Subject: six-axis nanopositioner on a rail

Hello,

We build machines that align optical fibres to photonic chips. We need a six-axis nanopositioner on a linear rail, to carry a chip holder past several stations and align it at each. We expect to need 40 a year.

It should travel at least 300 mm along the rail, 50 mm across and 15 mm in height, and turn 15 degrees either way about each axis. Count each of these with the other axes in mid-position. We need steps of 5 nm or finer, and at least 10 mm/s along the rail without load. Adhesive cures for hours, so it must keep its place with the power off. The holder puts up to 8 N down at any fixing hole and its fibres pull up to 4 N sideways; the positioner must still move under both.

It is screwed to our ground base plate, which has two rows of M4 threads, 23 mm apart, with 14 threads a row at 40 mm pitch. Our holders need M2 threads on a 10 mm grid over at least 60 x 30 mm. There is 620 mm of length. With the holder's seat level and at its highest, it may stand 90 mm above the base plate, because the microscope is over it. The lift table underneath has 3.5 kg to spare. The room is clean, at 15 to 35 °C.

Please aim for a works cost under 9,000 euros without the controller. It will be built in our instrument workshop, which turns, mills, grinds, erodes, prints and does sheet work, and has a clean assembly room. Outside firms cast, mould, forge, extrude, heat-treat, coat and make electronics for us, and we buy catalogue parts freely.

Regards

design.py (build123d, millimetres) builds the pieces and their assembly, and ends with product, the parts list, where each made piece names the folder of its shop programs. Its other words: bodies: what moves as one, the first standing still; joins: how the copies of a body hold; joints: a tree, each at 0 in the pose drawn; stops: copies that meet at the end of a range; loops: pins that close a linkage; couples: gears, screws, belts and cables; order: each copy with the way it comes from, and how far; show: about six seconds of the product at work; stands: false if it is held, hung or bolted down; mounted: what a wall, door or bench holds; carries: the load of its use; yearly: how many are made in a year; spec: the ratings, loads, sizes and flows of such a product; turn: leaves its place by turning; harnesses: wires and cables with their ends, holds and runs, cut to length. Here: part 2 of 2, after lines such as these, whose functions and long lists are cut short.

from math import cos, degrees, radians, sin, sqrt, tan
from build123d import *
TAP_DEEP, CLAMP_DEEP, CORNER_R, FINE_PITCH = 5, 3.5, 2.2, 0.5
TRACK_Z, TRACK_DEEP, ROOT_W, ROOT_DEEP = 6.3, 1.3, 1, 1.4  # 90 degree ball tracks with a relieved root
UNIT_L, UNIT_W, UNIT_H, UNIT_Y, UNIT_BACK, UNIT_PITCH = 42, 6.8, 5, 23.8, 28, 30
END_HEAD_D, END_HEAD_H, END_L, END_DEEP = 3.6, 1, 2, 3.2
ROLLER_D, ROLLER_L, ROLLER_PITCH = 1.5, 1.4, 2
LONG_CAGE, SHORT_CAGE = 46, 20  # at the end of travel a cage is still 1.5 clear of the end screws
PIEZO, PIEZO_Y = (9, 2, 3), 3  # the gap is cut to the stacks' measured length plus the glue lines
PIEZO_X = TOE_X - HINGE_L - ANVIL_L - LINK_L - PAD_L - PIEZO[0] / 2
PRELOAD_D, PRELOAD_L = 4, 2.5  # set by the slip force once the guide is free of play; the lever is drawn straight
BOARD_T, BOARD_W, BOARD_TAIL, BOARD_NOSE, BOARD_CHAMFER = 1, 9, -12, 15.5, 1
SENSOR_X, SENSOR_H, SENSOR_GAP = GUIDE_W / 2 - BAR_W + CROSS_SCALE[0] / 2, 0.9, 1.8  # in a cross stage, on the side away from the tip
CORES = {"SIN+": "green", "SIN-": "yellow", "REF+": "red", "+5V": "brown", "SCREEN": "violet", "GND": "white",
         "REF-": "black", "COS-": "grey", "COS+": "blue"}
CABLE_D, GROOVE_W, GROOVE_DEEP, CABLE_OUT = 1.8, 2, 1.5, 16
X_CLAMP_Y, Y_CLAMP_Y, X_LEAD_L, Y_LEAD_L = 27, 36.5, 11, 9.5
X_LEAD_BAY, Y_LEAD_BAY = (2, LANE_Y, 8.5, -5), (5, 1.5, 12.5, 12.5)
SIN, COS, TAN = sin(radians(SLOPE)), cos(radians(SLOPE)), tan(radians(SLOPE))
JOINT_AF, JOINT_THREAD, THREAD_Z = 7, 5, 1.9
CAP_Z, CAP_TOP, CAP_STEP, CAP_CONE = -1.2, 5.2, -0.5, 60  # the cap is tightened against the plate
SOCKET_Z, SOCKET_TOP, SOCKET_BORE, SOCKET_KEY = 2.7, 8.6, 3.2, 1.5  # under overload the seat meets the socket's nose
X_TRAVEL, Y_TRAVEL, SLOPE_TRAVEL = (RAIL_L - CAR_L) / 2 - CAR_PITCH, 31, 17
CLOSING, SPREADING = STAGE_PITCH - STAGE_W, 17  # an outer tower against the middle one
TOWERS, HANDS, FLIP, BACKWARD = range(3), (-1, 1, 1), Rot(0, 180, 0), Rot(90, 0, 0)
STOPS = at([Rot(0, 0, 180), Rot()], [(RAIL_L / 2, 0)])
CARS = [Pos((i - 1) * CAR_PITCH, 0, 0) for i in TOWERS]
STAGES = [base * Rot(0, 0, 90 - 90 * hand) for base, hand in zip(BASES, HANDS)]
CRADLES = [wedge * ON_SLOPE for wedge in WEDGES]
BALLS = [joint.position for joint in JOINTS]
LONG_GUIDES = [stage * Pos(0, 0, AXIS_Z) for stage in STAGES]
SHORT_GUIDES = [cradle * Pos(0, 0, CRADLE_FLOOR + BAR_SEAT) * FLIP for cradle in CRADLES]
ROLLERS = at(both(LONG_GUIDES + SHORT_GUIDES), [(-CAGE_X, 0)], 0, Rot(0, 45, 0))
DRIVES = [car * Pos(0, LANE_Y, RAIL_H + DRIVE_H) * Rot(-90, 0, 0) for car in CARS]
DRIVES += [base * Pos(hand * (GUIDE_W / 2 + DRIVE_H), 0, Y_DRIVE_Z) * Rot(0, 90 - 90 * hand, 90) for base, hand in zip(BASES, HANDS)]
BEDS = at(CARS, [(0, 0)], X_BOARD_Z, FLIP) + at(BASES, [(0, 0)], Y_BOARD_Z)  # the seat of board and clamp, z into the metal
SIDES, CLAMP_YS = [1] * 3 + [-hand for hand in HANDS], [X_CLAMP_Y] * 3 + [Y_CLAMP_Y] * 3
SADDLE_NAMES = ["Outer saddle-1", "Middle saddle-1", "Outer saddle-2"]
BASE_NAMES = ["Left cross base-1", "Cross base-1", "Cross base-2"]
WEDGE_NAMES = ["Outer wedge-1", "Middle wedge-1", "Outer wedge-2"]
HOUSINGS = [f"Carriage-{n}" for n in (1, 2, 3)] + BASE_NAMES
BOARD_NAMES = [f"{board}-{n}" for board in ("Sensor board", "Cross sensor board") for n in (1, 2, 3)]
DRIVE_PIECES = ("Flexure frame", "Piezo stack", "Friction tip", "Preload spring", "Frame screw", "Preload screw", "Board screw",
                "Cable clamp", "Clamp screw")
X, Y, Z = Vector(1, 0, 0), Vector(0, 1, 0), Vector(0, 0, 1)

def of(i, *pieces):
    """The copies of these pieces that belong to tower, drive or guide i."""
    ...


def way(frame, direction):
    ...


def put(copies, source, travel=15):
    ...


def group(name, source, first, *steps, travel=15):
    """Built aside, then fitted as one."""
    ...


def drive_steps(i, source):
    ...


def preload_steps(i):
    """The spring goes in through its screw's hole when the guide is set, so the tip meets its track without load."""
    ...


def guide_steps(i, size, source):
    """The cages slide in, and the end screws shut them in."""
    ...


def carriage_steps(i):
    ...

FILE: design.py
def tower_steps(i):
    """Pins are pressed in at the bench, never over a guide. The slope guide is preloaded before it is mounted."""
    n, normal, uphill = i + 1, way(CRADLES[i], Z), way(CRADLES[i], -Y)
    return [*group(f"saddle {n}", Z, [SADDLE_NAMES[i]], put(of(4 * i + 1, "Dowel"), Z)), put(of(i, "Saddle screw"), Z),
            *group(f"base {n}", Z, [BASE_NAMES[i]], *drive_steps(i + 3, Z), put(of(i, "Long centre bar"), Z), put(of(i, "Centre screw"), Z)),
            put(of(i, "Base screw"), Z),
            *group(f"slide {n}", Z, of(i, "Cross slide"), put(of(4 * i + 2, "Dowel"), Z), put(of(i, "Limit pin"), -Z),
                   put(of(i, "Long outer bar"), -Z), put(of(i, "Slide screw"), Z), put(of(i, "Cross scale"), -Z),
                   put(of(i, "Slide set screw"), way(STAGES[i], -X))),
            *guide_steps(i, "Long", -Y), *preload_steps(i + 3),
            *group(f"wedge {n}", Z, [WEDGE_NAMES[i]], put(of(4 * i + 3, "Dowel"), normal)), put(of(i, "Wedge screw"), Z, 30),
            *group(f"cradle {n}", normal, of(i, "Cradle"), put(of(i + 3, "Limit pin"), normal), put(of(i, "Short outer bar"), normal),
                   put(of(i, "Bar screw"), -normal), put(of(i, "Short centre bar"), normal), *guide_steps(i, "Short", uphill),
                   put(of(i, "Cradle set screw"), way(SHORT_GUIDES[i], X))),
            *[put([screw], normal) | {"aside": dict.fromkeys(of(i, "Short centre bar") + of(i + 3, "Centre end screw"), uphill * shift)}
              for screw, shift in zip(of(i, "Cradle screw"), (-8, 8))],
            put(of(i, "Carrier"), normal), put(of(i, "Carrier screw"), normal)]


def harnesses(i):
    """An axis's two screened cables lie straight in their grooves, pass under the clamp and go on to the controller."""
    def cable(name, x, start, end, kind, cores):
        clamp, out = ((BEDS[i] * Pos(x, CLAMP_YS[i] + y, GROOVE_DEEP / 2)).position for y in (0, CABLE_OUT))
        return {"name": f"{name} {i + 1}", "after": BOARD_NAMES[i],
                "ends": {"inner": end, "controller": {"by": "open", "at": out, "out": -Y, "body": f"carriage {i % 3 + 1}"}},
                "holds": {"clamp": {"by": f"Cable clamp-{i + 1}", "at": clamp, "along": Y, "after": f"Cable clamp-{i + 1}"}},
                "runs": [["inner", CLAMP_YS[i] - start, "clamp", CABLE_OUT, "controller"]],
                "cables": [{"kind": kind, "d": CABLE_D, "from": "inner", "to": "controller",
                            "cores": [[net, str(pin), str(pin), *rest] for pin, (net, *rest) in enumerate(cores, 1)]}]}

    x, stripped = SIDES[i] * SENSOR_X, (X_LEAD_BAY if i < 3 else Y_LEAD_BAY)[3] + 1
    length, flank, out = (X_LEAD_L, Y, Y) if i < 3 else (Y_LEAD_L, -Z, (Y - Z + way(DRIVES[i], Y)).normalized())
    leads = [("PIEZO", "red", 0.3), ("RETURN", "black", 0.3)]
    sensor = cable("Sensor", x, BOARD_NOSE - 1, {"board": BOARD_NAMES[i], "ref": "J1", "out": Y}, "9x0.01 screened PTFE flex cable, twisted pairs",
                   [(net, colour, 0.05) for net, colour in CORES.items()])
    drive = cable("Drive", -x, stripped, {"by": "strip", "on": HOUSINGS[i], "at": (BEDS[i] * Pos(-x, stripped, GROOVE_DEEP / 2)).position, "along": Y},
                  "2x0.03 screened PTFE flex cable 250 V", leads)
    drive["ends"]["stack"] = {"on": f"Piezo stack-{i + 1}", "by": "solder", "out": out, "row": way(DRIVES[i], X), "pitch": 1.5,
                              "at": (DRIVES[i] * Pos(PIEZO_X, PIEZO_Y - 0.3)).position + flank * PIEZO[2] / 2}
    drive["runs"].append(["stack", length, "inner"])
    drive["wires"] = [[net, f"stack.{pin}", f"inner.{pin}", f"AWG32 PTFE {colour}", amps] for pin, (net, colour, amps) in enumerate(leads, 1)]
    return sensor, drive


def pose(seconds, x=0, y=0, z=0, about=(0, 0, 0)):
    """The six axis targets for a pose of the plate: a ball's height fixes its place on the slope, and the tower makes up the rest."""
    pivot, towers = sum(BALLS, Vector()) / 3, []
    for ball, cradle in zip(BALLS, CRADLES):
        shift = (Pos(pivot + (x, y, z)) * Rot(*about) * Pos(ball - pivot)).position - ball
        towers.append(shift - way(cradle, -Y) * shift.Z / SIN)
    left, middle, right = towers
    return {"move": {"x": middle.X, "x1": left.X - middle.X, "x3": right.X - middle.X, "y1": left.Y, "y2": middle.Y, "y3": right.Y},
            "seconds": seconds}


def slide(name, on, moves, frame, axis, travel, **more):
    return {"name": name, "type": "slide", "on": on, "moves": moves, "at": frame.position, "axis": axis, "range": [-travel, travel], **more}


def made(material, finish, *names, **more):
    return {name: {"folder": name.lower().replace(" ", "_"), "material": material, "finish": finish, **more} for name in names}


def bought(title, material, finish, grams, *names, **more):
    return {name: {"bought": title, "material": material, "finish": finish, "grams": grams, **more} for name in names}


def thread(male, d, pitch, z0, z1, xs=(0,)):
    return [{"male": male, "d": d, "pitch": pitch, "from": [x, 0, z0], "to": [x, 0, z1]} for x in xs]


bodies = {"frame": ["Rail-1"], "plate": ["Top plate-1", *[copy for i in TOWERS for copy in of(i, "Socket", "Joint spring", "Ball seat", "Socket cap")]]}
# Each carriage runs on the rail with its own drive; x moves all three, x1 and x3 the outer ones against the middle one
# Alone, x1, x3 and y2 meet a slope guide's stop first; they reach their ends together with the other axes
joints = [slide("x", "frame", "carriage 2", CARS[1] * Pos(0, 0, TRACK_Z), X, X_TRAVEL, holds_by=["Friction tip-2", "Rail-1"]),
          *[slide(f"x{n}", "carriage 2", f"carriage {n}", CARS[n - 1] * Pos(0, 0, TRACK_Z), X, CLOSING, range=sorted((side * SPREADING, -side * CLOSING)),
                  holds_by=[f"Friction tip-{n}", "Rail-1"]) for n, side in ((1, -1), (3, 1))]]
stops = [{"joint": "x", "at": -X_TRAVEL, "between": ["Carriage-1", "End stop-1"]},
         {"joint": "x", "at": X_TRAVEL, "between": ["Carriage-3", "End stop-2"]},
         {"joint": "x1", "at": CLOSING, "between": SADDLE_NAMES[:2]}, {"joint": "x3", "at": -CLOSING, "between": SADDLE_NAMES[1:]}]
couples = []
for i, n in enumerate((1, 2, 3)):
    bodies[f"carriage {n}"] = [SADDLE_NAMES[i], BASE_NAMES[i], *BOARD_NAMES[i::3], *of(i, *DRIVE_PIECES), *of(i + 3, *DRIVE_PIECES), *of(
        i, "Carriage", "Ball unit", "Unit screw", "Unit set screw", "Saddle screw", "Base screw", "Long centre bar", "Centre screw",
        "Centre end screw"), *of(4 * i, "Dowel"), *of(4 * i + 1, "Dowel")]
    bodies[f"cross slide {n}"] = [WEDGE_NAMES[i], *of(i + 3, "Outer end screw", "Limit pin"), *of(4 * i + 2, "Dowel"), *of(4 * i + 3, "Dowel"), *of(
        i, "Cross slide", "Limit pin", "Long outer bar", "Cross scale", "Slide screw", "Slide set screw", "Outer end screw", "Wedge screw",
        "Cradle", "Cradle screw", "Short outer bar", "Bar screw", "Cradle set screw")]
    bodies[f"carrier {n}"] = [*of(i, "Short centre bar", "Carrier", "Carrier screw", "Ball stud"), *of(i + 3, "Centre end screw")]
    cross = slide(f"y{n}", f"carriage {n}", f"cross slide {n}", LONG_GUIDES[i], Y, Y_TRAVEL,
                  holds_by=[f"Friction tip-{n + 3}", f"Long outer bar-{2 * n}"])
    slope = slide(f"slope{n}", f"cross slide {n}", f"carrier {n}", SHORT_GUIDES[i], way(CRADLES[i], -Y), SLOPE_TRAVEL)
    joints += [cross, slope]
    stops += [{"joint": guide["name"], "at": end, "between": [f"Limit pin-{pin}", slotted]}
              for guide, pin, slotted in ((cross, n, BASE_NAMES[i]), (slope, n + 3, f"Short centre bar-{n}")) for end in guide["range"]]
    for k in 2 * i, 2 * i + 1:  # the rollers carry their cage along at half the speed
        for guide, size, row, bar, lead in ((cross, "Long", k, f"Long outer bar-{k + 1}", -Y), (slope, "Short", k + 6, f"Short centre bar-{n}", Y)):
            copies, place, travel = of(k, f"{size} cage", f"{size} cage roller"), ROLLERS[row], guide["range"][1]
            cage, roller = map(str.lower, copies)
            sense = round(way(place, lead).dot(guide["axis"]))
            bodies |= {cage: copies[:1], roller: copies[1:]}
            joints += [slide(cage, guide["on"], cage, place, guide["axis"], travel / 2),
                       {"name": roller, "type": "hinge", "on": cage, "moves": roller, "at": place.position, "axis": way(place, Z)}]
            couples += [{"follows": body, "drive": guide["name"], "ratio": ratio, "friction": True, "planet": True, "between": [copies[1], bar]}
                        for body, ratio in ((cage, 0.5), (roller, sense * degrees(1 / ROLLER_D)))]

LONG_SET, SHORT_SET = (f"crossed roller cage {ROLLER_D} x {length}" for length in (LONG_CAGE, SHORT_CAGE))
HARD = ("stainless steel 440C", "ground steel")
product = {
    "name": "Six-axis piezo positioner on a linear rail",
    "yearly": 40,
    "pieces": {
        **made("aluminium 6061-T6", "aluminium", "End stop", "Outer saddle", "Middle saddle", "Cross base", "Left cross base",
               "Cross slide", "Outer wedge", "Middle wedge", "Cradle", "Carrier", "Top plate"),
        **made(*HARD, "Rail", "Long outer bar", "Short outer bar", "Long centre bar", "Short centre bar"),
        **made("stainless steel 17-4PH", "stainless steel", "Flexure frame", "Ball stud"),
        **made("stainless steel 420", "stainless steel", "Carriage"),
        **made("stainless steel 304", "stainless steel", "Cable clamp"),
        **made("stainless spring steel 301", "stainless steel", "Preload spring", "Joint spring"),
        **made("ceramic Al2O3", "white ceramic", "Friction tip"),
        **made("FR4", "green", "Sensor board", "Cross sensor board"),
        **made("nickel silver", "nickel", "Ball seat"),
        **made("nickel silver", "nickel", "Socket", threads=thread(True, JOINT_THREAD, FINE_PITCH, SOCKET_Z, SOCKET_TOP)),
        **made("nickel silver", "nickel", "Socket cap", threads=thread(False, JOINT_THREAD, FINE_PITCH, CAP_TOP, THREAD_Z)),
        **bought("reflective steel tape scale 11 x 541, pitch 20 micron, distance-coded reference marks", "stainless steel 304", "ground steel",
                 14, "Rail scale"),
        **bought("reflective steel tape scale 3.5 x 80, pitch 20 micron, one reference mark", "stainless steel 304", "ground steel", 0.5, "Cross scale"),
        **bought(f"recirculating ball unit {UNIT_L} x {UNIT_W} x {UNIT_H} for a 90 degree track, 0.4 kN", *HARD, 10, "Ball unit",
                 threads=thread(False, 2, 0.4, UNIT_H / 2, -UNIT_H / 2, (-UNIT_PITCH / 2, UNIT_PITCH / 2))),
        **bought(LONG_SET, *HARD, 0.7, "Long cage"), **bought(LONG_SET, *HARD, 0.02, "Long cage roller"),
        **bought(SHORT_SET, *HARD, 0.3, "Short cage"), **bought(SHORT_SET, *HARD, 0.02, "Short cage roller"),
        **bought("multilayer piezo actuator 2 x 3 x 9, 6.5 micron at 100 V, 24 N/micron, 150 nF, insulated", "ceramic PZT", "dark green plastic",
                 0.4, "Piezo stack"),
        **bought("fine-thread set screw, flat point, M4 x 0.5 x 2.5", "stainless steel 304", "stainless steel", 0.2, "Preload screw",
                 threads=thread(True, PRELOAD_D, FINE_PITCH, 0, -PRELOAD_L)),
        **bought("roller guide end screw M1.6x2", "stainless steel 304", "stainless steel", 0.1, "Outer end screw", "Centre end screw",
                 threads=thread(True, 1.6, 0.35, 0, -END_L)),
        **{name: {"bought": size, "finish": "stainless steel"} for size, names in {
            "ISO4762 M1.6x4": ["Slide screw", "Bar screw"], "ISO4762 M2x4": ["Carrier screw", "Cradle screw"], "ISO4762 M2x5": ["Centre screw"],
            "ISO4762 M2x6": ["Base screw", "Wedge screw"], "ISO4762 M2x8": ["Stop screw", "Unit screw"], "ISO7380 M4x8": ["Saddle screw"],
            "ISO10642 M2x5": ["Frame screw"], "ISO7045 M1.6x3": ["Board screw", "Clamp screw"], "ISO2338 2x5": ["Dowel"], "ISO2338 2x4": ["Limit pin"],
            "ISO4026 M2x2": ["Unit set screw"], "ISO4026 M2x2.5": ["Cradle set screw"], "ISO4026 M2x6": ["Slide set screw"],
        }.items() for name in names}},
    "bodies": bodies,
    "joins": [["Rail scale-1", "Rail-1", "glue"], *[[f"Cross scale-{n}", f"Long outer bar-{2 * n - 1}", "glue"] for n in (1, 2, 3)],
              *[[*of(i, piece, "Flexure frame"), "glue"] for i in range(6) for piece in ("Piezo stack", "Friction tip")],
              *[[*of(i, "Ball stud", "Carrier"), "glue"] for i in TOWERS],
              *[[dowel, piece, "press"] for i in TOWERS for k, piece in enumerate([HOUSINGS[i], SADDLE_NAMES[i], *of(i, "Cross slide"), WEDGE_NAMES[i]])
                for dowel in of(4 * i + k, "Dowel")],
              *[[*of(i + k, "Limit pin"), *of(i, piece), "press"] for i in TOWERS for k, piece in ((0, "Cross slide"), (3, "Cradle"))],
              # Locking compound on the threads that keep a setting, or that a drive shakes
              *[[*of(i, "Socket"), "Top plate-1", "glue"] for i in TOWERS],
              *[[*of(i, "Frame screw", "Flexure frame"), "glue"] for i in range(6)],
              *[[*of(i, "Preload screw"), housing, "glue"] for i, housing in enumerate(HOUSINGS)],  # of low strength, to be reset
              *[[screw, *of(i, piece), "glue"] for i in TOWERS for screws, piece in (
                  ("Unit set screw", "Carriage"), ("Slide set screw", "Cross slide"), ("Cradle set screw", "Cradle")) for screw in of(i, screws)]],
    # The plate's angles are driven by the six axes; full lean and turn need the plate 2.5 off its middle height
    "joints": [*joints, {"name": "plate", "type": "ball", "on": "carrier 2", "moves": "plate", "at": BALLS[1], "axis": Z,
                         "range": {"tilt": [-16.5, 16.5], "lean": [-21, 21], "turn": [-21, 21]}}],
    "loops": [{"type": "ball", "between": ["plate", f"carrier {i + 1}"], "at": BALLS[i], "axis": Z} for i in (0, 2)],
    "couples": couples,
    "stops": stops,
    "order": [{"put": ["Rail-1"]}, put(["Rail scale-1"], Z), *[step for i in TOWERS[::-1] for step in carriage_steps(i)],
              *[put(of(k, piece), way(stop, X)) for k, stop in enumerate(STOPS) for piece in ("End stop", "Stop screw")],
              *[step for i in (1, 0, 2) for step in tower_steps(i)],
              *group("plate", Z, ["Top plate-1"], *[put(of(i, piece), -Z) for i in TOWERS
                                                    for piece in ("Socket", "Joint spring", "Ball seat", "Ball stud", "Socket cap")])],
    "harnesses": [harness for i in range(6) for harness in harnesses(i)],  # they leave at the rear and run on for 1.5 m
    "show": [pose(0.9, x=-150), pose(1.1, x=100), pose(0.5), pose(0.4, z=8), pose(0.5, z=-8), pose(0.5, y=28), pose(0.6, y=-28),
             pose(0.5, z=-2.5, about=(21, 0, 0)), pose(0.5, about=(0, 16, 0)), pose(0.5, z=-2.5, about=(0, 0, 21)), pose(0.4)],
    "carries": [{"on": ["Top plate-1"], "newtons": 10}],
    "spec": {"size": [554, None, 70], "grams": 2850, "volts": 100, "watts": 6, "range_c": [15, 35],
             "mates": [["Rail-1", "holes 40"], ["Top plate-1", "M2"]],
             "loads": [{"on": "Top plate-1", "newtons": newtons, "way": direction} for newtons, direction in ((10, -Z), (5, X), (5, Y))],
             "work": [{"drive": "x", "by": "motor", "out": "x", "travel": 330, "newtons": 5, "rated": 17}]},
    "stands": False, "mounted": ["Rail-1"],
}
